We build equipment for makers of printed circuit boards. Our customers need a flat-bed screen printing machine, loaded by hand, that prints solder mask and legend on bare boards.

1. Volume: 300 machines a year. A mid-priced machine: cost counts, but not before repeatable prints.
2. Boards up to 700 x 500 mm, flat or slightly warped, held down while printing. One operator starts the cycle with both hands free.
3. 250 prints an hour, allowing the operator 7 s to change the board.
4. It must take customers' existing screen frames: 800 to 1200 mm wide, up to 800 mm front to back, 20 to 50 mm thick.
5. Squeegee force adjustable from 300 N or less to at least 400 N; squeegee angle from upright to 25 degrees. Ink is spread back over the mesh between prints. Blades come out for washing without tools.
6. The mesh must release cleanly behind the squeegee, even on large, tacky prints.
7. Board and screen can be aligned by 8 mm either way in both directions, and turned slightly. The setting must hold through a shift.
8. Clear hand room above the table: 160 mm for loading, 250 mm for cleaning.
9. Table surface 800 to 1000 mm above the floor.
10. Floor space 1700 x 1300 mm. It must roll through a doorway 1300 mm wide and 2000 mm high, never stand taller than that, and weigh at most 600 kg.
11. Supplies: 400 V three-phase, at most 3 kW; compressed air at 6 bar through a G1/4 connection.
12. Safety to ISO 12100 and EN 60204-1. Touching the closing gap at the front or either side must stop it. Loss of power or air must not drop anything on hands.
13. We have machining, sheet-metal, welding, painting and assembly shops. Outside suppliers offer castings, forgings, mouldings, extrusions, springs, rubber, plating, circuit boards and standard components.

## Design

**Opening up without spilling ink**

The machine has to bring a wet screen down onto a board, print, and get out of the operator's way. A hinged screen is the cheap answer. With its hinge 150 mm behind the board, 160 mm of room at the board's rear edge needs about 47 degrees, and the ink runs. A table that slides out from under a fixed screen must clear an 800 mm frame with a 500 mm board. That uses the whole 1300 mm of floor depth before there is any structure. So the table stays put and the screen rises level.

I hang everything that rises from a beam on a column at the back. Four corner posts would be stiffer, but two would stand where the operator loads. The price is overhang. I count on 1450 N lifted, centred about 0.27 m ahead of the guides. Two 40 mm shafts carry four ball bushes, with centres 220 mm apart on each shaft: 1450 x 0.27 / 0.22 / 2 gives roughly 890 N a bush, against a rating of 2160 N.

An air cylinder could lift this, but it would not slow down smoothly before landing. I use a 25 x 25 ball screw. The nut turns in two 6208 bearings on the column's foot, and the screw travels down through a hollow-shaft gear motor. The torque is 1450 N x 25 mm / 2π = 5.8 N m before losses; the gear motor gives 24. Full stroke is 300 mm and the working stroke 200.

**Printing across, from behind**

The squeegee runs from right to left, so its carriage can live on the beam. Rails at front and back would support it better, but the front one would cross the loading side. The print stroke is 900 mm and the blades are 620 mm long, enough for a 700 x 500 board with run-in.

The head reaches forward about 0.41 m from the rails. At 460 N of squeegee force that is 190 N m. Over rails 140 mm apart, with two blocks on each, it comes to about 680 N a block; the rails are rated at 17 kN. The beam must resist that twist, so it is a 95 x 240 mm aluminium extrusion with closed cells behind the rail seats. At 1.27 m each we use 381 m a year, which justifies a die.

A 0.25 kW gear motor and a toothed belt move the carriage. A rodless air cylinder would let the speed wander with the drag of the ink.

Each blade has its own 40 mm cylinder with the rod pointing up, so air pulls the blade down. The area is 1257 - 113 = 1144 mm²: 229 N at 2 bar, 457 N at 4 bar. A threaded knob on each rod sets blade depth. Two 20 mm guide rods take the drag. I assume 150 N at the edge, which puts 150 x 335 / 62 / 2 = 405 N on each lower bush, rated at 880 N. Tilted 30 degrees, the squeegee's edge trails the rods by 51 mm, and 460 x 51 / 62 / 2 adds about 190 N.

The head is a sand casting in A356. A billet of 136 x 438 x 104 mm would weigh 17 kg, and most of it would become chips. The bush seats and the mounting face are cut in one set-up.

**Holding and peeling the screen**

Two extruded clamp rails slide 250 mm each on tie bars, so the space between their webs runs from 1202 down to 702 mm. The slot is 52 mm high and passes under the tie bars, so frames slide in from the front. The frame's underside sits 5.5 mm above the table, and stop nuts can raise it by up to 8 mm to set the mesh gap.

A plain gap leaves a large tacky print stuck to the mesh. I therefore put a cylinder with 20 mm of stroke on each arm, and the one behind the squeegee raises that end of the screen. With the screen raised by the full 8 mm, 12 mm of peel remains. The carrier pivots on the left and has slots on the right, because tilting changes the distance between pivots 1325 mm apart.

**A table that moves, then doesn't**

I align the table and leave the screen alone, since the screen already lifts and tilts. Three M10 x 1 screws move pins in slots under the table, 10 mm each way, 1 mm a turn. Springs take out the backlash.

Friction on the pads would not hold the setting, so two air cylinders clamp the table to rings on the deck. Each pulls 1056 mm² x 0.5 N/mm² = 528 N through two friction faces. At a coefficient of 0.15 the pair resists about 317 N, twice the drag.

The table is an aluminium plate, a vented honeycomb and a folded stainless skin, bonded together. The skin has 768 suction holes of 1.5 mm, fed by a side-channel blower.

**Making it at 300 a year**

The base is sawn S235 tube, welded into two side frames and joined by cross tubes. Covers are laser-cut or punched, and folded where they need flanges, without press tools of our own. The column is welded first; the shaft seats in foot and crown are then bored in line, because welding would move them. Arms and plates are machined from 6061, and most small round parts are turned. Clamp rails, blades and the sensor rail are extrusions.

We buy the gear motors, ball screw, rails, bushes, belt, cylinders, valves, blower, controls, cable chains, castors and feet.

Assembly starts with the coated base, then the electrical plate, blower and console. The column goes on with its nut bearing; the motor is hung below, the slide goes in, and the shafts drop through the crown. Table pads, register units and table follow. The beam is built on the bench with rails and belt, then hung. Arms, screen carrier, guard bar, head and blades come next, then cables, covers and door.

**Check against the brief**

- Volume and price: the processes suit 300 a year; not costed, so parts and hours have to be priced before release.
- Boards: met for size, with a suction field of 775 x 575 mm. Hold-down is to be tested. Open holes around small boards cost vacuum and may need masking. A foot pedal starts the cycle; it plugs into a socket at the front and is supplied separately.
- Output: down 1.4 s, blade 0.3, stroke 1.6, blade 0.3, up 1.4, about 1 s of ramps and 7 s of loading make 13 s, or 277 an hour. To be tested.
- Frames: met, with 2 mm to spare on both width and thickness. An 800 mm deep frame must sit 20 mm behind centre, or it blocks the guard bar's upward swing. With any frame too far forward, guarding is missed: a sensor on the front tie bar must then keep the beam from coming down. Its place, and the way of one more cable to the tilting carrier, have to be worked out. Frames with less than 620 mm inside, front to back, need shorter blades. Frames over 36 mm thick (28 mm with the screen raised by the full 8 mm) slide in only with the blades wound up or taken out.
- Squeegee: force met, 229 to 457 N plus roughly 40 N of the unit's own weight; angle met, 0 to 30 degrees. The second blade floods the mesh. Hand knobs release both blades.
- Release: 12 to 20 mm of peel; to be tested with ink.
- Alignment: 10 mm each way against 8, met. The two front screws, with pins 732 mm apart, also turn the table by up to 1.5 degrees either way, met. Holding through a shift is to be tested.
- Hand room: the guard bar hangs lowest, leaving about 180 and 280 mm where 160 and 250 are needed. Met.
- Table height: 881.5 mm, between 800 and 1000, met.
- Size: 1494 mm wide, 1162 deep (1179 with the guard bar pushed forward), and about 1760 tall at full lift. That fits the 1700 x 1300 floor space and, rolled sideways, the 1300 x 2000 doorway. Met. It rolls on four 300 kg castors.
- Mass: I estimate 490 to 540 kg; to be weighed.
- Supplies: the motors total 1.85 kW and the whole machine 2.5 kW, of the 3 allowed; the air inlet is G1/4. Met, but for one point: the 24 V power supply runs between a phase and neutral. Whether customers have a neutral must be asked; if not, a 400 V power supply with a two-pole 400 V breaker has to go in.
- Guarding: the bar hangs 18.8 mm below the clamp rails. Tripping takes up to 5 mm, delay 3.5 and braking 3.5, so the beam should reverse after 12 mm; to be tested. The side bars are 785 mm long and end 2 mm behind the screen carrier; at 560 mm they would stop 158 mm short of the table's rear edge and leave that stretch open.
- Power or air loss: a spring brake holds the beam and end locks hold fully raised blades; to be tested. If that one brake fails, the beam comes down: missed until the shaft clamp described below is worked out. The peel cylinders have no lock, so a raised end of the screen can sink by up to 20 mm: missed there. Both need a spring-set rod lock that grips when air or current fails, which makes them taller. Conformity with both standards isn't shown: the risk assessment to ISO 12100 and the electrical tests to EN 60204-1 have to be done.

One weak spot can't stay. The screw can be driven backwards by the load, so one brake alone holds the beam; it must be propped for work underneath. Hands are below it at every board, so a spring-set, air-released clamp on a lift shaft must be able to hold the 1450 N by itself; its room on the slide and the sideways load on the bushes have to be worked out.

Two more stay open. If a blade snags at the drive's rated 400 N, the lower head bushes see at least 1080 N, above their rating, and about 1270 N with the squeegee tilted. The inverter must limit the drive to about 255 N, where drag and tilt together reach 880 N, or larger bushes must go in; whether that force still starts the head quickly enough has to be worked out. The register springs reach 1153 MPa at the end of travel, almost all that I allow for a static load. A fourteenth coil would bring that down to 1071 MPa; its room in the pocket has to be checked.

For the rod locks, the height over the arms and the air that releases them have to be worked out.

I have yet to put the shaft clamp, the rod locks and the frame sensor into the model that follows. All three protect hands, so I won't release it without them.

design.py (build123d, millimetres) builds the pieces and their assembly, and ends with product, the parts list, where each made piece names the folder of its shop programs. Its other words: bodies: what moves as one, the first standing still; joins: how the copies of a body hold; joints: a tree, each at 0 in the pose drawn; stops: copies that meet at the end of a range; loops: pins that close a linkage; couples: gears, screws, belts and cables; springs: their two ends; order: each copy with the way it comes from, and how far; show: about six seconds of the product at work; carries: the load of its use; yearly: how many are made in a year; spec: the ratings, loads, sizes and flows of such a product; drives: what moves each axis; tools: tool points with their payload; harnesses: wires and cables with their ends, holds and runs, cut to length. Part 1 of 8:

FILE: design.py
import math
from collections import namedtuple

from build123d import *


UP, DOWN, LEFT, RIGHT, FRONT, BACK = (0, 0, 1), (0, 0, -1), (-1, 0, 0), (1, 0, 0), (0, -1, 0), (0, 1, 0)
SIDES = (-1, 1)
CUT = Mode.SUBTRACT

# Metric fasteners, by thread
PITCH = {3: 0.5, 4: 0.7, 5: 0.8, 6: 1, 8: 1.25, 10: 1.5, 12: 1.75, 16: 2, 24: 3}
CLEAR = {3: 3.4, 4: 4.5, 5: 5.5, 6: 6.6, 8: 9, 10: 11, 12: 13.5, 16: 17.5}
CAP_HEAD = {3: 5.5, 4: 7, 5: 8.5, 6: 10, 8: 13, 10: 16, 12: 18, 16: 24}
CAP_KEY = {3: 2.5, 4: 3, 5: 4, 6: 5, 8: 6, 10: 8, 12: 10, 16: 14}
BUTTON_HEAD = {4: (7.6, 2.2, 2.5), 5: (9.5, 2.75, 3), 6: (10.5, 3.3, 4), 8: (14, 4.4, 5), 10: (17.5, 5.5, 6)}  # across, high, key
NUT = {4: (7, 3.2), 5: (8, 4.7), 6: (10, 5.2), 8: (13, 6.8), 10: (16, 8.4), 12: (18, 10.8)}  # across flats, high
WASHER = {6: (6.4, 12, 1.6)}  # bore, across, thick
WAVE_WASHER = (8.4, 16, 0.5)  # pressed flat
CLINCH_HOLE = 6.4  # self-clinching nut M5
PRESS, PIN_PRESS, BEARING_PRESS = 0.04, 0.03, 0.015  # interference of bushes in aluminium, of dowels, and of ball bearings (N7)
G_EIGHTH, G_QUARTER = (9.73, 0.907), (13.16, 1.337)  # pipe threads: diameter, pitch
DRAFT, CAST_STOCK, CORE_PRINT = 1, 4, 60  # of sand castings

# Base frame
BASE_W, BASE_D, BASE_Z, DECK_Z = 1200, 1085, 92, 820
POST_W, FRONT_POST_D, TUBE_WALL, CAP_T, SOLE_T = 75, 150, 3, 3, 12
LOWER_RAIL_H, CROSS, CROSS_WALL, BEARER, BEARER_T = 45, 50, 2.5, 40, 4
DECK_T, DECK_Y, FLOOR_T, RECESS = 5, 47, 1.5, 130
INNER_X = BASE_W / 2 - POST_W
SIDE_X = INNER_X + POST_W / 2
POST_Z = BASE_Z + SOLE_T
POST_H = DECK_Z - CAP_T - POST_Z
SIDE_RAIL_L = BASE_D - FRONT_POST_D - POST_W
SIDE_RAIL_Y = FRONT_POST_D + SIDE_RAIL_L / 2
SILL_Z = POST_Z + LOWER_RAIL_H
FLOOR_Z = SILL_Z + FLOOR_T
UNDER_DECK = DECK_Z - DECK_T
DECK_TUBES_Y = (155, 650, 872, BASE_D - CROSS / 2)
FOOT_Y, FOOT_D, FOOT_H, FOOT_THREAD, FOOT_RAISED, FOOT_RISE = 25, 75, 18, 24, 12, 40
FOOT_STUD, FOOT_HEXAGON = 110, 10
CASTOR_Y, CASTOR_D, CASTOR_W, CASTOR_H, CASTOR_TRAIL, CASTOR_HOLES = 135, 72, 30, BASE_Z, 26, (48, 62)
CASTOR_TURNS, CASTOR_AXLE = (-40, 85, 72, 85), (-CASTOR_TRAIL, 0, CASTOR_D / 2 - CASTOR_H)
CASTOR_SHEET = 4
SOCKET_X, COCK_X, COCK_L, COCK_STEM, AIR_BOSS_D = 360, 390, 26, 7, 20
COCK_BORE, COCK_BALL = 7, 11
SOCKET_THREAD = (16, 1)

# Panels and door
SHEET, THICK_SHEET = 1.5, 2
PANEL_H, PANEL_D, PANEL_Z, SIDE_PANEL_W, REAR_PANEL_W = 615, 14, 443, 995, 1130
PANEL_SCREW_IN, PANEL_SCREWS_APART = 20, 550
LOUVRE_L, LOUVRE_W, LOUVRE_H, LOUVRE_PITCH, LOUVRES, LOUVRE_RISE = 88, 16, 6, (210, 41), (4, 10), 6
SPACER_BORE, SPACER_D, SPACER_L = 6, 16, PANEL_D - SHEET
DOOR_W, DOOR_H, DOOR_D, DOOR_Z, DOOR_GAP, DOOR_SWING = 756, 494, 21, 398, 3, 139
JAMB_D, JAMB_H = 25, 500
DOORWAY, DOOR_SEAL = (726, 476, 3), (DOOR_W + 2 * DOOR_GAP - 1, JAMB_H - 1, 1)  # wide, high, corner radius
DOOR_SEAL_T = 6  # the door's flanges press 2 into it, on a frame behind the jambs
DOOR_FRAME_Y = RECESS + JAMB_D
TONGUE_REACH, TONGUE_LEAD = 60, (18, 4)  # the lock's tongue, and its ramp that draws the door onto the seal
HINGE, HINGE_T, HINGE_OUT, HINGES_APART, HINGE_HOLES = 50, 5, 6, 342, (16, 15)
HINGE_X, HINGE_Y = (DOOR_W + DOOR_GAP) / 2, RECESS - HINGE_OUT
LOCK_X, LOCK_Z, LOCK_W, LOCK_H, LOCK_DROP = -315, 418, 28, 86, 26
LOCK_GRIP = JAMB_D + THICK_SHEET  # the tongue bears on the back of the door frame

# Console; places on its slope are (x, height along the slope)
CONSOLE_Y, CONSOLE_Z, KNEE_Z, CONSOLE_LEAN = 2, 650, 715, 24
FASCIA_W, FASCIA_H, FASCIA_S, FASCIA_T = 580, 100, 54, 1
BEHIND = -FASCIA_T - THICK_SHEET  # the console's inner face, from the fascia's front
DEVICE_X, DEVICE_PITCH, DEVICE_HOLE, UPPER_ROW, LOWER_ROW = -35, 56, 22.3, 78, 34
SELECTORS = [(DEVICE_X + k * DEVICE_PITCH, UPPER_ROW) for k in range(6)]
BUTTONS = [(DEVICE_X + k * DEVICE_PITCH, LOWER_ROW) for k in range(5)]
STOP_BUTTON = (DEVICE_X + 5 * DEVICE_PITCH, LOWER_ROW)
ROCKERS, ROCKER_CUT = [(-264, 75), (-148, 75), (-92, 75)], (22, 28.5)
DIALS, DIAL_HOLE = [(-148, LOWER_ROW), (-92, LOWER_ROW)], 9.3
COUNTER, COUNTER_CUT = (-220, 47), (45, 22.2)
REGULATOR_X, GAUGE_X, APRON_Z, REGULATOR_HOLE, GAUGE_HOLE = 365, 241, 683, 30.5, 42.5
BUTTON_STROKE, STOP_STROKE, SELECTOR_THROW, DIAL_SWING = 3, 4, 60, 300

# Electrical box and blower; places on the mounting plate count from the middle of the box
BOX_W, BOX_H, BOX_BACK, BOX_SEAM = 880, 499, 345, 0.15  # the corner seams are welded tight
BOX_FRONT = DOOR_FRAME_Y + THICK_SHEET
BOX_D = BOX_BACK - BOX_FRONT
PLATE_W, PLATE_H, PLATE_T, PLATE_RISE = 720, 420, 2.5, 25
BOX_Z, BOX_TOP, BOX_X = FLOOR_Z + BOX_H / 2, FLOOR_Z + BOX_H, BOX_W / 2
PLATE_Y = BOX_BACK - SHEET - SPACER_L - PLATE_T
INVERTER, INVERTERS, INVERTER_HOLES = (105, 118, 158), [(275, 130), (150, 130)], (93, 131)  # lift and traverse
DIN_L, DIN_RAILS = 380, [(165, -82), (-150, 105)]  # power and control
DUCT_W, DUCT_H, DUCT_WALL, DUCT_PITCH = 25, 60, 1.5, 20
DUCTS = {"Lower duct": (-55, 252, -165), "Middle duct": (-330, 330, 2), "Upper duct": (-330, 75, 208)}  # from, to, height
LINK_DUCTS = {"Lower link duct": (-40, "Lower duct", "Middle duct"), "Upper link duct": (60, "Middle duct", "Upper duct")}
FAN_CUT, FAN_D, FAN_Y, FAN_Z, OUTLET_Z = 92, 75, 245, 225, 560
RESISTOR, RESISTOR_AT = (40, 140, 20), (400, 520)
DOOR_SWITCH, DOOR_SWITCH_X, DOOR_SWITCH_Y, DOOR_SWITCH_Z = (36, 26, 13), -300, 162, 618
BLOWER_X, BLOWER_Y, BLOWER_HOLES, MOUNT_D, MOUNT_H = 290, 640, (225, 95), 50, 30

# Devices on the top-hat rails: width, height, depth, height of the nose, depth of the shoulders, terminals in a tier, tiers
RAIL_DEVICES = {
    "End stop": (9.5, 44, 30, 30, 20, 0, 0),
    "Mains breaker": (53.4, 85, 68, 45, 44, 3, 1),
    "Blower breaker": (45, 89, 73, 45, 50, 3, 1),
    "Contactor": (45, 58, 73, 35, 51, 5, 1),
    "Control breaker": (17.8, 85, 68, 45, 44, 1, 1),
    "Power supply": (40, 125, 113, 110, 100, 4, 1),
    "Safety relay": (22.5, 100, 115, 80, 95, 4, 2),
    "Controller": (110, 100, 70, 70, 55, 18, 1),
    "Input module": (45, 100, 70, 70, 55, 9, 1),
    "Terminal strip": (26, 48, 42, 33, 31.5, 5, 1),
    "Link block": (36.4, 48, 42, 33, 31.5, 7, 1),
    "Earth block": (36.4, 48, 42, 33, 31.5, 7, 1),
}
RAIL_ROWS = [
    ["Contactor", "Contactor", "Mains breaker", "Blower breaker", "Contactor", "Earth block", "Terminal strip", "Terminal strip"],
    ["Input module", "Controller", "Safety relay", "Safety relay", "Link block", "Link block", "Power supply", "Control breaker"],
]
MAIN_SWITCH, MAIN_SWITCH_Y, MAIN_SWITCH_Z, MAINS_Y, SWITCH_BLOCK, SWITCH_POLES_Z = (170, 62, 70), 359, 785, 297, 40, 48

# Relay board: each socket's place, the way its plug comes out, and the net on each pin
BOARD, BOARD_AT, STANDOFF_H = (280, 100, 1.6), (-200, -95), 25
BOARD_HOLES = [(x * (BOARD[0] / 2 - 6), y * (BOARD[1] / 2 - 6)) for x in (-1, 0, 1) for y in SIDES]
PLUS, ZERO, FUSED, LOAD_PLUS, SAFE_PLUS = "+24V", "0V", "+24V_FUSED", "+24V_LOADS", "+24V_SAFE"
VALVE_NETS = ["FLOOD", "SQUEEGEE", "LEFT_PEEL", "RIGHT_PEEL", "VACUUM", "LOCK"]
LIFT_NETS, BEAM_NETS = ["LOW", "WORK", "TOP"], ["LEFT_END", "RIGHT_END", "LEFT_BAR", "RIGHT_BAR"]
SELECTOR_NETS, BUTTON_NETS = [f"SELECT{k}" for k in range(1, 7)], [f"BUTTON{k}" for k in range(1, 5)]
STOP_NETS = ["S11", "STOP1", "S21", "STOP2"]  # each channel of the stop relay feeds one contact of the stop button
INPUT_NETS, OUTPUT_NETS = ["PHASE_A", "PHASE_B", "PEDAL", *BEAM_NETS, *LIFT_NETS], [f"Q_{net}" for net in VALVE_NETS[:5]]
SOCKETS = {
    "J1": (80, BACK, [PLUS, ZERO, LOAD_PLUS, SAFE_PLUS, "S12", "S22", "S33", "RESET", "BLOWER", "S11", "S21"]),
    "J2": (30, BACK, [*OUTPUT_NETS, "Q_BRAKE"]),
    "J3": (-30, BACK, INPUT_NETS),
    "J4": (-80, BACK, [*SELECTOR_NETS, *BUTTON_NETS, "RUN"]),
    "J5": (-95, UP, [FUSED, ZERO, *SELECTOR_NETS, *BUTTON_NETS, "RUN", "Q_BLOWER", "Q_LOCK", "Q_VACUUM", *STOP_NETS, "S33", "RESET"]),
    "J6": (20, LEFT, ["STOP1", "S12", "STOP2", "S22"]),
    "J7": (-20, LEFT, [FUSED, ZERO]),
    "J8": (-95, FRONT, [net for valve in (*VALVE_NETS, SAFE_PLUS) for net in (valve, ZERO)]),
    "J9": (-40, FRONT, [FUSED, "PHASE_A", ZERO, "PHASE_B"]),
    "J10": (-15, FRONT, [FUSED, "PEDAL"]),
    "J11": (15, FRONT, ["BRAKE", ZERO]),
    "J12": (55, FRONT, [FUSED, ZERO, *BEAM_NETS]),
    "J13": (105, FRONT, [net for sensor in LIFT_NETS for net in (FUSED, ZERO, sensor)]),
}

# Ways for cables and hoses
GLANDS = {12: (15, 21, 6), 20: (25, 27, 9)}  # by thread: across flats, height, bore as tightened
GLAND_Z, MOTOR_GLANDS_X, MOTOR_GLANDS_Z, PEDAL_Y = 182, 400, (405, 355), 240
AIR_HOLE, AIR_HOLE_Y, MAINS_HOLE, SENSOR_HOLE, SENSOR_HOLE_X = 20, 375, 25, 18, 328
RISER_X, RISER_D, RISER_W, RISER_MIDDLE, RISER_Y = 385, 50, 130, 360, BASE_D - CROSS
RISER_H = UNDER_DECK - 30 - FLOOR_Z
TIE_BRIDGE, TIE_SLOTS, MOUNT_HIGH, SADDLE_HIGH = (26, 6, 4), (7, 4, 16), 6, 8
BLOWER_GLAND, TRAVERSE_GLAND = (-39, 12, 251), (-78, -38, -143)  # on the motors
LIFT_GLAND, BRAKE_GLAND, ENCODER_SOCKET = (-91, -100, -185), (-170, -100, -253), (-140, 0, -455)

# Air and vacuum
AIR_PLATE_X, AIR_PLATE_Y, AIR_PLATE_W, AIR_PLATE_H = -400, 600, 400, 430
SERVICE_UNIT_AT, SERVICE_UNIT_L, SERVICE_UNIT_OFF, DUMP_VALVE_W = (110, 370), 94, 30, 40
MANIFOLD_SIZE, MANIFOLD_AT, VALVE_PITCH, GALLERY_D, SUPPLY_Z, EXHAUST_Y, EXHAUST_Z = (170, 60, 36), (-90, 190), 22, 8.8, 11, 16, 26
VALVE_BODY, VALVE_PORTS, VALVE_SCREWS, VALVE_WAY = (60, 18, 27), 19, [(-25, -5.5), (25, 5.5)], 5
BLOWER_PORT, G_INCH_AND_HALF = (57.5, 98, 46), (47.8, 2.309)
FILTER_D, FILTER_L, FILTER_OFF, FILTER_NECK, VACUUM_VALVE_H, PILOT_W, PILOT_PORTS = 130, 150, 125, 80, 80, 56, (55, 80)
RELIEF_THREAD, RELIEF_PORT = (26.44, 1.814), (0, FILTER_D / 2 + 8, FILTER_OFF)  # G3/4
HOSE_D, CUFF_L, CUFF_ON = 44, 34, 30

# Vacuum table
SKIN_W, SKIN_D, SKIN_H, TABLE_Z, PRINT_Y = 1100, 670, 42, 881.5, 400
TABLE_W, TABLE_D = SKIN_W - 4 * SHEET, SKIN_D - 4 * SHEET
TABLE_PLATE_T, CORE_T, EDGE_W = 10, 20, 20
TABLE_UNDER = TABLE_Z - SHEET - CORE_T - TABLE_PLATE_T
TABLE_GAP = TABLE_UNDER - DECK_Z
HAND_REST_L, HAND_REST_W, HAND_REST_R, HAND_REST_DROP = 400, 20, 2, 1  # the red bar on the table's front edge
SUCTION_D, SUCTION_PITCH, SUCTION_HOLES = 1.5, 25, (32, 24)
SPIGOT_Y, SPIGOT_D, SPIGOT_BORE, SPIGOT_L = 500, 38, 32, 75
PADS_APART, PAD_D, PAD_SHIM = (940, 400), 40, 2  # the shims are peeled until the table is parallel to the screen
PAD_H = TABLE_GAP - PAD_SHIM
TABLE_LOCK_X, KEEPER_D, KEEPER_H, KEEPER_LIP = 250, 124, 22, 5
LOCK_PAD_D, LOCK_PAD_BORE, LOCK_PAD_CIRCLE = 96, 62, 79  # each lock clamps its keeper on a ring, shimmed with the four pads
LOCK_PAD_H = PAD_H - KEEPER_H
LOCK_CYLINDER_L, LOCK_STROKE, LOCK_LIFT, LOCK_DISC_T, LOCK_STUD = 45, 5, 3, 8, 100  # the stroke ends the lift
REGISTER_X, REGISTER_Y, SIDE_REGISTER, REGISTER_AXIS, REGISTER_TRAVEL = 366, 91, (-509, 330), 20, 10
REGISTER_THREAD, REGISTER_PIN, REGISTER_PIN_X = (10, 1), 10, 14
SLIDER_W, SLIDER_L, SLIDER_H, GUIDE_W, GUIDE_L, GUIDE_H, GUIDE_FLOOR = 46, 30, 24, 76, 76, 29, 4
REGISTER_KNOB_D, REGISTER_KNOB_L, REGISTER_KNOB_Y = 28, 44, -56
KNOB_SCREW_Z = 14
REGISTER_SPRING, SPRING_POCKET, SPRING_X = (12, 1.5, 63, 13), 28, -12.5  # outside, wire, free length, coils

# Column
COLUMN_W, COLUMN_D, COLUMN_TOP, UPRIGHT_W = 700, 205, 1710, 55
COLUMN_PLATE_T, UPRIGHT_T, STRIP_T = 20, 3, 6
COLUMN_FRONT = BASE_D - COLUMN_D
COLUMN_Y = BASE_D - COLUMN_D / 2
FOOT_TOP, CROWN_Z = DECK_Z + COLUMN_PLATE_T, COLUMN_TOP - COLUMN_PLATE_T
UPRIGHT_H = CROWN_Z - FOOT_TOP
OPENING_W = COLUMN_W - 2 * UPRIGHT_W
COLUMN_SILL_H, COLUMN_STRIP_H = 50, 20
COVER_W, COVER_H, COVER_PITCH, COVER_Z, COVER_SCREWS = 173, 818, 174, 1279, (157, 798)
COLUMN_BOLTS = [(s * x, y) for s in SIDES for x in (155, 280) for y in (918, 1012)]
COLUMN_BEARER, COLUMN_BEARER_X = (175, DECK_TUBES_Y[3] - DECK_TUBES_Y[2] - CROSS, 15), 217.5  # from tube to tube under the deck
EYE_BOLT, EYE_BOLTS_APART = 12, 600  # lifting threads

# Lift
SHAFT_X, LIFT_Y, SHAFT_D, LIFT_STROKE, WORK_STROKE = 228, 965, 40, 300, 200
SHAFT_L, SHAFT_CAP_D, SHAFT_CAP_T = 888, 68, 4  # the shafts draw out upward
LIFT_BUSH = (SHAFT_D, 60, 80)  # LM40
HOUSING_W, HOUSING_VOID, SLIDE_H, SLIDE_Z, CROSS_PLATE_T = 80, 59.2, 300, 1115, 20
RETAINER_T, RETAINER_BORE, RETAINER_SCREWS = 2, 50, 60
GREASE_GUN = 26  # room for its coupler
BRACKET_T, BRACKET_H, BEAM_PAD_W, BEAM_PAD_T = 15, 220, 150, 12
BRACKET_X = SHAFT_X + HOUSING_W / 2
CROSS_PLATE_Y = LIFT_Y + HOUSING_W / 2
SCREW_D, SCREW_LEAD, SCREW_L, JOURNAL_D = 25, 25, 630, 20
BALL_NUT_D, BALL_NUT_L, BALL_FLANGE_D, BALL_FLANGE_T, BALL_NUT_CIRCLE = 47, 57, 74, 12, 60
ROD_BLOCK_W, ROD_BLOCK_H, ROD_BLOCK_Z = 70, 42, 1220
ROD_KEY, ROD_KEYWAY, HUB_KEYWAY = (6, 6, 28), 3.5, 2.8
NUT_BEARING = (40, 80, 18)  # 6208
BEARING_HOUSING_D, BEARING_HOUSING_H, GEAR_FLANGE, GEAR_FLANGE_T, GEAR_HOLES = 104, 50, 130, 15, 100
BEARING_TOP = FOOT_TOP + BEARING_HOUSING_H
PILOT_D, PILOT_COLLAR, PILOT_IN, PILOT_BORE, HOUSING_BORE = 66, 76, 4, 60, 70  # one ring centres housing and gear motor on the foot
GEAR_FACE_W, MOTOR_HOLES = 184, (160, 50)
SLEEVE_L, SLEEVE_HEAD, SLEEVE_BORE, SLEEVE_TAIL, SLEEVE_KEY, SLEEVE_KEY_Z = 190, 56, 26, 38, (10, 6, 70), -140
NUT_SEAT_DEPTH = BALL_NUT_L - BALL_FLANGE_T + 1
SLEEVE_THREAD, SLEEVE_RELIEF, SLEEVE_THREAD_END, KEYWAY = (40, 1.5), (-35, -38), -50, 3.7
STOP_POST_X, BUFFER_D, BUFFER_H, OVERTRAVEL = 110, 30, 20, 0.5
STOP_POST_Y = CROSS_PLATE_Y + CROSS_PLATE_T / 2
STOP_POST_L = SLIDE_Z - SLIDE_H / 2 - FOOT_TOP - BUFFER_H - OVERTRAVEL
LIFT_SENSOR_X, LIFT_SENSOR_Y, FLAG_Z, FLAG_BAR, SENSOR_STRIP_X, SENSOR_STRIP_T = 279, 1040, 1200, 25, 298, 3

# Beam; its own sizes count from its front face and from the belt's middle
BEAM_L, BEAM_D, BEAM_Y, BEAM_Z, BEAM_LOW, BEAM_HIGH = 1270, 95, 770, 1154, -124, 116
BEAM_WALL, BEAM_LIP, BEAM_MOUTH, RAIL_SEAT, BEAM_WEB, RIB_H = 6, 26, 195, 52, 65, 20
BEAM_BACK, BEAM_TOP = BEAM_Y + BEAM_D, BEAM_Z + BEAM_HIGH
BEAM_COVER_H, BEAM_COVER_D, PLUG_AT = 173, 9, (-325, 78)
COVER_SPLICE, SPLICE_HOLES = (60, 150, 3), (30, 110)  # either half of the cover comes off with the head at the other end
ARM_W, ARM_L, ARM_H, ARM_Z, ARM_NOSE, GUSSET_H, GUSSET_L = 55, 510, 60, 975, 4, 42, 140
ARM_X, ARM_TOP = (BEAM_L + ARM_W) / 2, ARM_Z + ARM_H
ARM_OUT = ARM_X + ARM_W / 2
ARM_DOWEL, ARM_DOWELS = (8, 24), [(-18, 28), (18, 28)]
STOP_BLOCK_T = 18
RAIL_L, RAIL_W, RAIL_H, RAIL_WAIST, RAIL_PITCH, RAIL_SINK, RAILS_APART = 1200, 20, 17.5, 14.6, 60, 8.5, 140  # rail 20
RUNNER_H, RUNNER_W, RUNNER_L, RUNNER_HOLES, RUNNERS_APART = 30, 44, 77.5, (36, 32), 80  # square block 20
NIPPLE_KNEE, NIPPLE_BEND, COUPLER_NOTCH = 10, 45, (13, 18)  # the blocks' nipples look forward through notches in the saddle
BELT_PITCH, BELT_W, PULLEY_TEETH, PULLEY_X, BELT_Y, PULLEY_W = 5, 25, 48, 565, 42, 30
BELT_BACK, BELT_LAND, BELT_TOOTH = 1.17, 0.57, 1.94
PULLEY_R = PULLEY_TEETH * BELT_PITCH / (2 * math.pi)
IDLER_BEARING, IDLER_CIRCLIP, IDLER_SPIGOT = (12, 28, 8), (11.5, 1, 3.3, 1.8), 16  # 6001
IDLER_TOE, IDLER_END = (10, 40, 12), 100  # the tension screw bears on the toe
IDLER_SLIDE_T, IDLER_SLOTS = 6, [(-22, -47), (-22, 47), (54, 0), (76, 0)]  # screws on both sides of the pin
CLAMP_TEETH, BELT_CLAMP_D, BELT_CLAMP_H, BELT_PLATE_T, CLAMP_GROOVE = 12, 40, 14, 5, 3.33
MOTOR_SHAFT, MOTOR_SPIGOT, MOTOR_FLANGE_T = 18, 50, 12
TRAVERSE, PRINT_STROKE, HEAD_X, CARRIAGE_BUFFER = 960, 900, 25, (8, 25)
END_BUFFER, END_BUFFER_Y, END_BUFFERS_APART, BUFFER_LUG = (20, 30), 16, 96, 24  # a pair stops the head in 12, before its own pins land
CARRIAGE_W, CARRIAGE_T, CARRIAGE_GAP, CARRIAGE_LOW, CARRIAGE_HIGH = 190, 16, 4, -104, 146
END_BUFFER_SEAT = (BEAM_L - TRAVERSE - CARRIAGE_W) / 2 - END_BUFFER[1]
SADDLE_T, TONGUE_T, TONGUE_Z = 12, 9, 92
SADDLE_BACK = RAIL_SEAT - RUNNER_H
RAIL_EDGE = (4, 3)  # the shoulder that aligns the lower rail
CARRIAGE_Y = BEAM_Y - CARRIAGE_GAP - CARRIAGE_T
SENSOR_RAIL_L, SENSOR_RAIL_Z, STROKE_SENSORS_X, HOLDER_L, HOLDER_D = 1180, 1038, (-312, 235), 70, 15
SENSOR_RAIL_HEAD, SENSOR_RAIL_NECK, HOLDER_PLAY = (12, 8), (8, 3), 0.3  # wide, high
SENSOR, SENSOR_L, HOLDER_KNOB_X, HOLDER_SENSOR_X = 18, 36, 22, -16
STROKE_FLAG, FLAG_GAP = (48, 14, 30), 2  # steel, over the sensors' upper faces
SENSOR_BOX, SENSOR_BOX_Z, SENSOR_PORTS, SENSOR_TRUNK = (30, 100, 18), 1125, (33, 18, 3, -12), -31
UNDER_BEAM_Y, UNDER_ARM_Y, HOSE_RISE_X = 850, 720, 460

# Cable chains: link height, width, inside height, inside width, bend radius, link pitch
HEAD_CHAIN, HEAD_CHAIN_X, HEAD_CHAIN_Y, HEAD_CHAIN_RUNS = (22, 41, 15, 30, 69, 30), -312, 826, (545, 335)
LIFT_CHAIN, LIFT_CHAIN_Y, LIFT_CHAIN_Z, LIFT_CHAIN_RUNS = (35, 73, 25, 57, 150, 46), 1000, 1440, (184, 230)
LIFT_CHAIN_X = COLUMN_W / 2 + 1 + LIFT_CHAIN[0] / 2 + LIFT_CHAIN[4]
LIFT_CHAIN_OUT = LIFT_CHAIN_X + LIFT_CHAIN[4] + LIFT_CHAIN[0] / 2
MAST_W, MAST_T = 50, 3
HEAD_CHAIN_HOLES, LIFT_CHAIN_HOLES, CHAIN_HOLES_IN = 18, 36, 15
CHAIN_END_L, CHAIN_EAR, CHAIN_EAR_T = 22, 18, 3
MAST_Z = BEAM_TOP + HEAD_CHAIN[0] + 2 * HEAD_CHAIN[4] + 1

# Print head
HEAD_W, HEAD_D, HEAD_H, HEAD_Z, NECK_W, NECK_LOW, NECK_HIGH = 136, 176, 104, 1135, 100, 14, 98
HEAD_WALL, HEAD_END_WALL, HOSE_HOLES_Y, HOSE_HOLES_Z, HOSE_ENTRY_Y = 10, 28, 160, (37, 50, 63, 76), 300
HOSE_HOLE, HOSE_ENTRY, HEAD_GAP = 8, 22, 58
BLADE_X, ROD_Y, ROD_D, BLADE_STROKE, BLADE_TILT = 42, 66, 20, 40, 30
HEAD_BUSH = (ROD_D, 32, 42)  # LM20
CYLINDER_W, CYLINDER_HOLES, CYLINDER_Z, CYLINDER_L, SHORT_CYLINDER_L, ROD_OUT, PORT_IN = 52, 38, 1198, 120, 50, 7, 12
BLADE_PORTS, SHORT_PORTS = (PORT_IN, CYLINDER_L - 3 * PORT_IN), (PORT_IN, SHORT_CYLINDER_L - PORT_IN)
LOCK_PORTS, LOCK_ROD_L = (PORT_IN, LOCK_CYLINDER_L - PORT_IN), LOCK_CYLINDER_L + 2 * ROD_OUT + LOCK_STROKE
ELBOW_RISES = ((2, 2), (2, 0.6))  # slopes at which the hoses leave the two blade cylinders' ports
BRIDGE_Z, BRIDGE_T, BRIDGE_L, YOKE_W = 1384, 12, 160, 28
DEPTH_SPIGOT, DEPTH_CIRCLIP, DEPTH_THREAD, DEPTH_STUD = 18, (17, 1.2, 3.9, 2.4), 22, 90  # the knob feeds the blade 22 down and 16 up
DEPTH_ROD_ROOM, DEPTH_NUT_ROOM = 12.5, 20
SWIVEL_Z, SWIVEL_RISE, SHOE_L, SHOE_RISE = 1033, 19, 22, 25
SHOE_THREAD, SHOE_STUD = (12, 1.25), 16  # drawn to 40 N m, with thread locker
ROD_FLATS = (17, 3, 15)  # across, from, to; below the bushes' track
BAR_SCREWS_APART = 56  # they draw the bar up against the swivel
ANGLE_PIN, ANGLE_PIN_R = 4, 13
GUIDE_ROD_L = BRIDGE_Z - SWIVEL_Z - SHOE_RISE
BAR_W, BAR_H, BAR_WALL, BAR_L, BAR_Z = 25, 38, 3, 456, 978
RED_CLAMP_Y, LEVEL_SCREW_Y, RED_CLAMP_W, RED_CLAMP_T, RED_CLAMP_LOW, RED_CLAMP_TOP = 145, 187, 46, 22, -18, 62
LEVEL_BLOCK = (18, 24, 12)
BLADE_L, BLADE_H, BLADE_FLANGE, BLADE_NECK, BLADE_GRIP, STRIP = 620, 55, 6, 15, 32, (9, 50)  # for prints 600 wide
BLADE_BACK = [(BAR_W / 2, 0), (BAR_W / 2, -BLADE_FLANGE), (BLADE_NECK / 2, -BLADE_FLANGE)]  # the T that the red clamps take
BLADE_SHIFT, BLADE_NOTCH = 40, RED_CLAMP_T + 10  # pushed back so far, the notches in the T let the blade drop out of the slackened clamps
FLOOD_EDGE = [(BLADE_NECK / 2, -19), (2, -25), (2, 5 - BLADE_H), (0.6, -BLADE_H)]
SQUEEGEE_JAW = [(BLADE_NECK / 2, -BLADE_GRIP), (STRIP[0] / 2, -BLADE_GRIP), (STRIP[0] / 2, STRIP[1] - BLADE_H)]

# Screen holder
PEEL_Y, PEEL_POST_Y, PEEL_POST_D, PEEL_STROKE = 415, 127, 16, 20
PEEL_BUSH = (PEEL_POST_D, 20, 25)
POST_FLATS = (13, 2, 11)  # across, from, to; below the bushes' track; drawn to 25 N m, with thread locker
HANGER_W, HANGER_L, HANGER_H, HANGER_WAIST, HANGER_Z, PIVOT_Z = 30, 276, 40, 17, 895, 907
PEEL_STUD_L = ARM_TOP - ROD_OUT - PEEL_STROKE - HANGER_Z - HANGER_WAIST
LEVELLING, STOP_NUT_H = 8, 21  # the stop nuts raise either end of the screen by up to 8
PEEL_POST_L, PEEL_POST_THREAD = ARM_TOP - LEVELLING - HANGER_Z - HANGER_H, LEVELLING + STOP_NUT_H + 11
EAR_T, EAR_L, PIVOT_D, PEEL_PIVOT_L = 12, 60, 10, 16
PIVOT_WASHER = (10.2, 18, 1.5)  # a wave spring at each rear ear draws the front ear onto a thrust washer
WAVE_T, WAVES, WAVE_PRESS = 0.8, 3, 0.2
MEMBER_X, MEMBER_T, MEMBER_H, MEMBER_L = 608, 12, 44, 800
TIE_L, TIE_W, TIE_H, TIE_Y, TIE_Z = 1256, 25, 20, 365, 939
WEB_X, WEB_T, LEDGE_W, LEDGE_T, LEDGE_Z, FLANGE_T, RAIL_TRAVEL = 601, 6, 44, 4, 887, 12, 250
WEB_HOLE, WEB_HOLES_APART, WEB_HOLE_DOWN = 9, 400, 22
RAIL_NOTCH_Y = TIE_Y - TIE_W / 2 - 0.2
FRAME_KNOB_X, FRAME_KNOB_PITCH, FRAME_KNOB_STUD, FRAME_T = 583, 140, 45, (20, 32, 50)  # frames: thinnest, as set, thickest
LUG_W, LUG_T, LUG_X, RAIL_KNOB_STUD = 44, 9, 594, 20
RAIL_KNOB_X = WEB_X + WEB_T / 2  # the knob pinches the tie bar straight over the web

# Safety bar
SAFETY_L, SAFETY_TUBE, SAFETY_Y, SIDE_BAR_X, SIDE_BAR_D, SIDE_BAR_L = 1490, 20, 17, 733, 22, 785  # the side bars reach past the carrier's rear end
LINK_L, LINK_W, LINK_T, LINK_LEAN, LINK_SWING, LINKS_Y, LINK_Z, LINK_OFF = 158, 20, 15, 27, 25, (320, 585), 1015, 16.6
LINK_REACH, LINK_DROP = LINK_L * math.sin(math.radians(LINK_LEAN)), LINK_L * math.cos(math.radians(LINK_LEAN))
SAFETY_Z = LINK_Z - LINK_DROP
LINK_X = ARM_OUT + LINK_OFF + 0.2 + LINK_T / 2
STOP_PIN_D, STOP_PIN_L, STOP_PIN_IN, STOP_PIN_ALONG = 8, 40, 12, 25
TAIL_L, TAIL_W, TAIL_GAP = 68, 14, 3
SAFETY_SENSOR_Y, SAFETY_SENSOR_Z, SENSOR_PAD_L, SENSOR_PAD_T = 649, 1025, 26, 15
TAIL_DOWN = (LINK_Z - SAFETY_SENSOR_Z + SENSOR / 2 + TAIL_GAP + TAIL_W / 2) / math.cos(math.radians(LINK_LEAN))


# Where the copies stand


def facing(at, way, x_dir=None):
    """A place at a point, with its z along way."""
    return Plane(origin=at, x_dir=x_dir or (BACK if abs(way[0]) == 1 else RIGHT), z_dir=way).location


def four(a, b):
    return [(i * a / 2, j * b / 2) for i in SIDES for j in SIDES]


def row(pitch, count):
    return [(k - (count - 1) / 2) * pitch for k in range(count)]


def circle_of(d, angles):
    return [(d / 2 * math.cos(math.radians(a)), d / 2 * math.sin(math.radians(a))) for a in angles]


def both(x, y, z):
    """Left and right, the same way round."""
    return [Pos(s * x, y, z) for s in SIDES]


def opposed(x, y, z):
    """Left and right, each with its own x pointing outward."""
    return [Pos(-x, y, z) * Rot(0, 0, 180), Pos(x, y, z)]


def on_each(units, *places):
    return [unit * place for unit in units for place in places]


def on_fascia(spots):
    return [SLOPE * Pos(x, s, FASCIA_T) for x, s in spots]


def on_rails(device):
    """The devices of each row stand side by side between two end stops."""
    places = []
    for rail, devices in zip(DIN, RAIL_ROWS):
        x = 18 - DIN_L / 2
        for name in ["End stop", *devices, "End stop"]:
            if name == device:
                places.append(rail * Pos(x + RAIL_DEVICES[name][0] / 2, 0))
            x += RAIL_DEVICES[name][0]
    return places


def terminal_spots(device, side):
    """The mouths of a rail device's upper (1) or lower (-1) terminals."""
    w, h, _, _, shoulder, poles, tiers = RAIL_DEVICES[device]
    return [(x, side * h / 2, shoulder - 12 * tier) for tier in range(tiers) for x in row(w / poles, poles)]


def duct_span(duct):
    """A duct's place on the mounting plate, and its two ends along its own x."""
    if duct in DUCTS:
        start, end, y = DUCTS[duct]
        return Pos(0, y), (start, end)
    x, lower, upper = LINK_DUCTS[duct]
    return Pos(x, 0) * Rot(0, 0, 90), (DUCTS[lower][2] + DUCT_W / 2, DUCTS[upper][2] - DUCT_W / 2)


def socket_x(ref):
    return BOARD_AT[0] + SOCKETS[ref][0]


def on_floor(x, y, along=BACK):
    return facing((x, y, FLOOR_Z), UP, along)


def stop_pin(lean, side):
    """(y, z) of the pin that a front link meets at this lean, behind it (1) or before it (-1)."""
    a, off = math.radians(lean), side * (LINK_W + STOP_PIN_D) / 2
    return LINKS_Y[0] - STOP_PIN_ALONG * math.sin(a) + off * math.cos(a), LINK_Z - STOP_PIN_ALONG * math.cos(a) - off * math.sin(a)


KNEE = Pos(0, CONSOLE_Y, KNEE_Z)
LEAN = Rot(90 - CONSOLE_LEAN, 0, 0)
SLOPE = KNEE * LEAN
FEET = [Pos(x, BASE_D / 2 + y, FOOT_RAISED) for x, y in four(2 * SIDE_X, BASE_D - 2 * FOOT_Y)]
CASTORS = [Pos(x, BASE_D / 2 + y, BASE_Z) for x, y in four(2 * SIDE_X, BASE_D - 2 * CASTOR_Y)]
SWIVELLED = [place * Rot(0, 0, turn) for place, turn in zip(CASTORS, CASTOR_TURNS)]
AIR_INLET = facing((COCK_X, RECESS, SILL_Z - CROSS / 2), FRONT)
SIDE_PANELS = [facing((s * (BASE_W / 2 + PANEL_D), BASE_D / 2, PANEL_Z), (s, 0, 0), (0, s, 0)) for s in SIDES]
REAR_PANEL = facing((0, BASE_D + PANEL_D, PANEL_Z), BACK, LEFT)
SIDE_PANEL_SCREWS, REAR_PANEL_SCREWS = (four(w - 2 * PANEL_SCREW_IN, PANEL_SCREWS_APART) for w in (SIDE_PANEL_W, REAR_PANEL_W))
HINGES = [Pos(HINGE_X, HINGE_Y, DOOR_Z + z) for z in row(HINGES_APART, 2)]
HINGE_SCREWS_Z = [z + s * HINGE_HOLES[1] for z in row(HINGES_APART, 2) for s in SIDES]
LOCK = facing((LOCK_X, RECESS, LOCK_Z), FRONT)
REGULATORS, GAUGES = ([facing((s * x, CONSOLE_Y, APRON_Z), FRONT) for s in SIDES] for x in (REGULATOR_X, GAUGE_X))
PLATE, PLATE_SCREWS = facing((0, PLATE_Y, BOX_Z), FRONT), [(x, PLATE_RISE + y) for x, y in four(PLATE_W - 30, PLATE_H - 30)]
RELAY_BOARD = PLATE * Pos(*BOARD_AT, STANDOFF_H)
DIN = [PLATE * Pos(x, y) for x, y in DIN_RAILS]
BLOWER = Pos(BLOWER_X, BLOWER_Y, FLOOR_Z + MOUNT_H)
AIR_PLATE = facing((AIR_PLATE_X, AIR_PLATE_Y, FLOOR_Z), LEFT, FRONT)
SERVICE_UNIT, MANIFOLD = AIR_PLATE * Pos(*SERVICE_UNIT_AT), AIR_PLATE * Pos(*MANIFOLD_AT)
DUMP_VALVE = SERVICE_UNIT * facing((-SERVICE_UNIT_L / 2, 0, SERVICE_UNIT_OFF), LEFT)
STATIONS = row(VALVE_PITCH, len(VALVE_NETS))
AIR_VALVES = [MANIFOLD * Pos(x, 0, MANIFOLD_SIZE[2]) * Rot(0, 0, -90) for x in STATIONS]
FEED_PORTS = [(STATIONS[k], MANIFOLD_SIZE[1] / 2, SUPPLY_Z) for k in (0, 1, 3, 5)]  # from each regulator, to both, from the service unit
EXHAUST_PORTS = [facing((x, y, EXHAUST_Z), (math.copysign(1, x), 0, 0)) for x, y in four(MANIFOLD_SIZE[0], 2 * EXHAUST_Y)]
FILTER = BLOWER * facing(BLOWER_PORT, BACK, UP)
VACUUM_VALVE = FILTER * facing((FILTER_NECK, 0, FILTER_OFF), RIGHT)
CUFFS = [facing((0, SPIGOT_Y, TABLE_UNDER - SPIGOT_L + CUFF_ON), DOWN), VACUUM_VALVE * Pos(0, 0, VACUUM_VALVE_H + 2)]
ISOLATOR = facing((BASE_W / 2, MAIN_SWITCH_Y, MAIN_SWITCH_Z), RIGHT)
TABLE = Pos(0, PRINT_Y, TABLE_UNDER)
REGISTERS = [*both(REGISTER_X, REGISTER_Y, DECK_Z), Pos(*SIDE_REGISTER, DECK_Z) * Rot(0, 0, -90)]
LOCK_ROD_Z = UNDER_DECK + ROD_OUT + LOCK_STROKE - LOCK_LIFT
LOCK_NECK = TABLE_UNDER - KEEPER_H + KEEPER_LIP - LOCK_ROD_Z
TABLE_LOCKS = both(TABLE_LOCK_X, PRINT_Y, LOCK_ROD_Z)
LIFT_AXIS = Pos(0, LIFT_Y, BEARING_TOP)
NUT_BEARINGS = [LIFT_AXIS * Pos(0, 0, -k * NUT_BEARING[2]) for k in (2, 1)]
STOP_POSTS = [facing((s * STOP_POST_X, STOP_POST_Y, z), way) for z, way in ((FOOT_TOP, UP), (CROWN_Z, DOWN)) for s in SIDES]
LIFT_SENSOR_HEIGHTS = (0, WORK_STROKE, LIFT_STROKE)
BEAM = Pos(0, BEAM_Y, BEAM_Z)
CARRIAGE = BEAM * Pos(HEAD_X, 0, 0)
RUNNERS = [CARRIAGE * facing((x, RAIL_SEAT, z), FRONT, (x, 0, 0)) for z, x in four(RAILS_APART, RUNNERS_APART)]
IDLER, DRIVER = (BEAM * facing((s * PULLEY_X, BELT_Y, 0), FRONT) for s in SIDES)
IDLER_BEARINGS = [IDLER * Pos(0, 0, z) for z in (-PULLEY_W / 2, PULLEY_W / 2 - IDLER_BEARING[2])]
TRAVERSE_MOTOR = BEAM * facing((PULLEY_X, BEAM_D, 0), FRONT)
HOLDERS = [Pos(x, BEAM_Y, SENSOR_RAIL_Z) for x in STROKE_SENSORS_X]
BLADES = [Pos(HEAD_X + s * BLADE_X, PRINT_Y, 0) for s in SIDES]  # flood blade, squeegee
SWIVELS = [Pos(HEAD_X, 0, 0) * place for place in opposed(BLADE_X, PRINT_Y, SWIVEL_Z)]
PISTON_TOP = CYLINDER_Z + CYLINDER_L + ROD_OUT + BLADE_STROKE
BAR_TOP = BAR_Z + BAR_H
PEELS = opposed(ARM_X, PEEL_Y, 0)
PEEL_CYLINDERS = on_each(PEELS, facing((0, 0, ARM_TOP), DOWN))
EAR_Y = HANGER_L / 2 + PIVOT_WASHER[2] + EAR_T / 2
CLAMP_SIDES = opposed(0, PRINT_Y, 0)
STOP_PINS = [stop_pin(LINK_LEAN, 1), stop_pin(LINK_LEAN + LINK_SWING, -1)]
BLOWER_STRIP_X = on_rails("Terminal strip")[0].position.X
CHAIN_FIXED, CHAIN_MOVING = ((LIFT_CHAIN_X + s * LIFT_CHAIN[4], LIFT_CHAIN_Y, LIFT_CHAIN_Z - run) for s, run in zip(SIDES, LIFT_CHAIN_RUNS))
HEADER_TOP, HEADER_Y, BEAM_UNDER = CONSOLE_Z + THICK_SHEET + CROSS, RECESS + CROSS / 2, BEAM_Z + BEAM_LOW

# What holds the cables and hoses, by piece and by the name of the hold; x runs along the bundle, but z in the glands
HOLDS = {
    "Gland M20": {
        "mains gland": facing((BOX_X, MAINS_Y, GLAND_Z + 8), RIGHT),
        "blower gland": facing((BLOWER_STRIP_X, BOX_BACK, GLAND_Z), BACK),
        "lift gland": facing((MOTOR_GLANDS_X, BOX_BACK, MOTOR_GLANDS_Z[0]), BACK),
        "traverse gland": facing((MOTOR_GLANDS_X, BOX_BACK, MOTOR_GLANDS_Z[1]), BACK),
        "valve gland": facing((socket_x("J8"), BOX_BACK, GLAND_Z), BACK),
        "sensor gland": facing((socket_x("J13"), BOX_BACK, GLAND_Z), BACK),
        "panel gland": facing((-400, PEDAL_Y, BOX_TOP), UP),
        "speed gland": facing((212, PEDAL_Y, BOX_TOP), UP),
    },
    "Gland M12": {
        "encoder gland": facing((socket_x("J9"), BOX_BACK, GLAND_Z), BACK),
        "brake gland": facing((socket_x("J11"), BOX_BACK, GLAND_Z), BACK),
        "beam gland": facing((socket_x("J12"), BOX_BACK, GLAND_Z), BACK),
        "pedal gland": facing((SOCKET_X, PEDAL_Y, FLOOR_Z + SHEET), UP),
    },
    "Tie mount": {
        "mains tie": facing((BOX_X, MAINS_Y, 420), RIGHT, UP),
        "panel tie": facing((SHEET - BOX_X, PEDAL_Y, 450), RIGHT, UP),
        "door switch tie": facing((-385, BOX_BACK - SHEET, 470), FRONT, UP),
        "roof tie": facing((-368, 240, BOX_TOP - SHEET), DOWN, FRONT),
        "bar sensor tie": facing((ARM_OUT, 820, 1056), RIGHT, (0, -7, -3)),
        **{f"pedal tie {k}": facing((x, PEDAL_Y, FLOOR_Z + SHEET), UP) for k, x in enumerate((200, -80), 1)},
        **{f"air tie {k}": facing((x, BOX_BACK, 270), BACK) for k, x in enumerate((230, 0, -230), 1)},
        **{name: facing((x, HEADER_Y, HEADER_TOP), UP, BACK) for name, x in (("regulator tie", -470), ("console tie", -220), ("speed tie", -120))},
        **{f"apron tie {k}": facing((x, 110, CONSOLE_Z + THICK_SHEET), UP) for k, x in enumerate((-150, 150), 1)},
        **{f"column tie {k}": facing((COLUMN_W / 2 - UPRIGHT_T, LIFT_CHAIN_Y, z), LEFT, UP) for k, z in enumerate((900, 1110, 1320), 1)},
        **{f"cylinder tie {k}": facing((HEAD_X - BLADE_X, PRINT_Y + CYLINDER_W / 2, CYLINDER_Z + z), BACK, along) for k, z, along in ((3, 64, (3, 0, -2)), (4, 106, RIGHT))},
    },
    "Tie saddle": {
        "lift tie": facing((100, DECK_TUBES_Y[1], UNDER_DECK - CROSS), DOWN, BACK),
        "lock tie 1": facing((-400, 560, UNDER_DECK), DOWN),
        "lock tie 2": facing((0, 330, UNDER_DECK), DOWN),
        "upright tie": facing((COLUMN_W / 2, LIFT_CHAIN_Y, 980), RIGHT, UP),
        "lift chain foot": facing((COLUMN_W / 2, LIFT_CHAIN_Y, CHAIN_FIXED[2] - 18), RIGHT, UP),
        **{f"beam tie {k}": facing((x, UNDER_BEAM_Y, BEAM_UNDER), DOWN) for k, x in enumerate((560, 240, -160, -560), 1)},
        **{f"{hand} arm tie": facing((s * ARM_X, UNDER_ARM_Y, ARM_Z), DOWN, BACK) for s, hand in zip(SIDES, ("left", "right"))},
        "rise tie": facing((HOSE_RISE_X - 10, BEAM_BACK, BEAM_Z + 20), BACK, UP),
        "head chain foot": facing((HEAD_CHAIN_X + HEAD_CHAIN_RUNS[0] + 30, HEAD_CHAIN_Y, BEAM_TOP), UP, LEFT),
    },
    "Chain bracket": {"lift chain head": facing((LIFT_CHAIN_OUT, LIFT_CHAIN_Y, CHAIN_MOVING[2] - 36), LEFT, UP)},
    "Chain mast": {"head chain head": facing((HEAD_X + 13, HEAD_CHAIN_Y, MAST_Z), DOWN, LEFT)},
    "Floor": {
        **{f"{name} bridge {k}": on_floor(socket_x(ref), y) for name, ref in (("encoder", "J9"), ("brake", "J11"), ("beam", "J12"), ("sensor", "J13")) for k, y in enumerate((500, 760), 1)},
        "sensor bridge 3": on_floor(120, 960, RIGHT),
        **{f"hose bridge {k}": on_floor(x, 1005, RIGHT) for k, x in enumerate((-330, 60), 1)},
        **{f"traverse bridge {k}": on_floor(480, y) for k, y in enumerate((580, 860), 1)},
        "valve bridge": on_floor(-470, 520),
        "blower bridge": on_floor(110, 560),
    },
    "Cable riser": {
        f"{name} riser {k}": facing((x, RISER_Y - SHEET, z), FRONT, UP) for name, x in (("sensor", SENSOR_HOLE_X), ("beam", RISER_X)) for k, z in enumerate((400, 640), 1)
    },
}

EARTH_STUDS = {  # x is the way that the wire leaves
    "Electrical box-1": [facing((248, BOX_BACK - SHEET, GLAND_Z), FRONT, UP), facing((BOX_X - SHEET, 220, 415), LEFT, DOWN)],
    "Door header-1": [facing((470, HEADER_Y, HEADER_TOP), UP, FRONT)],
    "Deck-1": [facing((470, LIFT_CHAIN_Y, UNDER_DECK), DOWN, LEFT)],
    "Console-1": [facing((490, 50, CONSOLE_Z + THICK_SHEET), UP, BACK)],
    "Door-1": [facing((320, RECESS + SHEET, 290), BACK, UP)],
    "Chain bracket-1": [facing((LIFT_CHAIN_OUT, 935, CHAIN_MOVING[2]), LEFT, DOWN)],
}
STUDS = [place for places in EARTH_STUDS.values() for place in places]

PLACES = {
    # base
    "Sole": both(SIDE_X, BASE_D / 2, BASE_Z),
    "Front post": opposed(SIDE_X, FRONT_POST_D / 2, POST_Z)[:1],
    "Right front post": opposed(SIDE_X, FRONT_POST_D / 2, POST_Z)[1:],
    "Rear post": opposed(SIDE_X, BASE_D - POST_W / 2, POST_Z)[:1],
    "Right rear post": opposed(SIDE_X, BASE_D - POST_W / 2, POST_Z)[1:],
    "Front cap": both(SIDE_X, FRONT_POST_D / 2, DECK_Z - CAP_T),
    "Rear cap": both(SIDE_X, BASE_D - POST_W / 2, DECK_Z - CAP_T),
    "Top rail": opposed(SIDE_X, SIDE_RAIL_Y, DECK_Z - POST_W / 2)[:1],
    "Right top rail": opposed(SIDE_X, SIDE_RAIL_Y, DECK_Z - POST_W / 2)[1:],
    "Lower rail": both(SIDE_X, SIDE_RAIL_Y, POST_Z + LOWER_RAIL_H / 2),
    "Front sill": [Pos(0, RECESS + CROSS / 2, SILL_Z - CROSS / 2)],
    "Door header": [Pos(0, RECESS + CROSS / 2, CONSOLE_Z + THICK_SHEET + CROSS / 2)],
    "Blower bearer": [Pos(0, BLOWER_Y + y - BEARER / 2, SILL_Z) * Rot(-90, 0, 0) for y in row(BLOWER_HOLES[1], 2)],
    "Cross tube": [Pos(0, BASE_D - CROSS / 2, SILL_Z - CROSS / 2), *(Pos(0, y, UNDER_DECK - CROSS / 2) for y in DECK_TUBES_Y)],
    "Floor": [Pos(0, 0, SILL_Z)],
    "Deck": [Pos(0, 0, DECK_Z)],
    "Lock jamb": [Pos(-INNER_X, RECESS, SILL_Z + JAMB_H / 2) * Rot(0, 180, 0)],
    "Hinge jamb": [Pos(INNER_X, RECESS, SILL_Z + JAMB_H / 2)],
    "Levelling foot": FEET,
    "Foot stud": FEET,
    "Castor plate": CASTORS,
    "Castor fork": SWIVELLED,
    "Castor wheel": SWIVELLED,
    "Pedal socket": [facing((SOCKET_X, RECESS, SILL_Z - CROSS / 2), FRONT)],
    "Air boss": [AIR_INLET],
    "Air cock": [AIR_INLET],
    "Air cock lever": [AIR_INLET],
    "Air plug": [AIR_INLET * Pos(0, 0, COCK_L)],
    # panels and door
    "Side panel": SIDE_PANELS,
    "Rear panel": [REAR_PANEL],
    "Spacer": [
        *on_each(SIDE_PANELS, *(Pos(x, y, -PANEL_D) for x, y in SIDE_PANEL_SCREWS)),
        *(REAR_PANEL * Pos(x, y, -PANEL_D) for x, y in REAR_PANEL_SCREWS),
        *(PLATE * Pos(x, y, -PLATE_T - SPACER_L) for x, y in PLATE_SCREWS),
    ],
    **{piece: [facing((0, DOOR_FRAME_Y, SILL_Z + JAMB_H / 2), FRONT)] for piece in ("Door frame", "Door seal")},
    "Door": [facing((0, RECESS, DOOR_Z), FRONT)],
    "Hinge frame leaf": HINGES,
    "Hinge door leaf": HINGES,
    "Hinge nut": [facing((HINGE_X + s * HINGE_HOLES[0], RECESS + t, DOOR_Z + z), BACK) for s, t in ((1, THICK_SHEET), (-1, SHEET)) for z in HINGE_SCREWS_Z],
    "Lock case": [LOCK],
    "Lock button": [LOCK],
    "Lock nut": [LOCK],
    "Lock handle": [LOCK],
    "Lock tongue": [LOCK * Pos(0, 0, -LOCK_GRIP)],
    # console
    "Console": [KNEE],
    "Fascia": [SLOPE],
    "Selector bezel": on_fascia(SELECTORS),
    "Selector handle": on_fascia(SELECTORS),
    "Button bezel": on_fascia(BUTTONS),
    "Button cap": on_fascia(BUTTONS),
    "Emergency stop collar": on_fascia([STOP_BUTTON]),
    "Emergency stop head": on_fascia([STOP_BUTTON]),
    "Contact block": on_fascia([*SELECTORS, *BUTTONS]),
    "Stop contact block": on_fascia([STOP_BUTTON]),
    "Rocker case": on_fascia(ROCKERS),
    "Rocker": on_fascia(ROCKERS),
    "Potentiometer": on_fascia(DIALS),
    "Potentiometer shaft": on_fascia(DIALS),
    "Potentiometer nut": on_fascia(DIALS),
    "Speed knob": on_fascia(DIALS),
    "Counter": on_fascia([COUNTER]),
    "Counter window": on_fascia([COUNTER]),
    "Regulator": REGULATORS,
    "Regulator ring": REGULATORS,
    "Gauge case": GAUGES,
    "Gauge dial": GAUGES,
    "Gauge pointer": GAUGES,
    "Gauge ring": GAUGES,
    # electrics, air and vacuum
    "Electrical box": [facing((0, BOX_BACK, BOX_Z), BACK, LEFT)],
    "Mounting plate": [PLATE],
    "Inverter": [PLATE * Pos(x, y) for x, y in INVERTERS],
    "DIN rail": DIN,
    **{device: on_rails(device) for device in RAIL_DEVICES},
    "Main switch case": [ISOLATOR],
    "Main switch handle": [ISOLATOR],
    **{duct + part: [PLATE * duct_span(duct)[0]] for duct in (*DUCTS, *LINK_DUCTS) for part in ("", " cover")},
    "Standoff": [RELAY_BOARD * Pos(x, y, -STANDOFF_H) for x, y in BOARD_HOLES],
    "Relay board": [RELAY_BOARD],
    "Brake resistor": [facing((RESISTOR_AT[0], BOX_BACK - SHEET, RESISTOR_AT[1]), FRONT)],
    "Filter fan": [facing((-BOX_X, FAN_Y, FAN_Z), LEFT, FRONT)],
    "Outlet filter": [facing((BOX_X, FAN_Y, OUTLET_Z), RIGHT)],
    "Switch bracket": [Pos(DOOR_SWITCH_X, DOOR_SWITCH_Y, BOX_TOP - SHEET)],
    "Door switch": [facing((DOOR_SWITCH_X, DOOR_SWITCH_Y, DOOR_SWITCH_Z), FRONT)],
    "Door magnet": [facing((DOOR_SWITCH_X, RECESS + SHEET, DOOR_SWITCH_Z), BACK)],
    **{f"{kind} M{d}": list(HOLDS[f"Gland M{d}"].values()) for d in GLANDS for kind in ("Gland", "Gland nut")},
    **{piece: list(HOLDS[piece].values()) for piece in ("Tie mount", "Tie saddle")},
    "Mains grommet": [facing((x, MAINS_Y, MAIN_SWITCH_Z), way) for x, way in ((BASE_W / 2, RIGHT), (INNER_X, LEFT))],
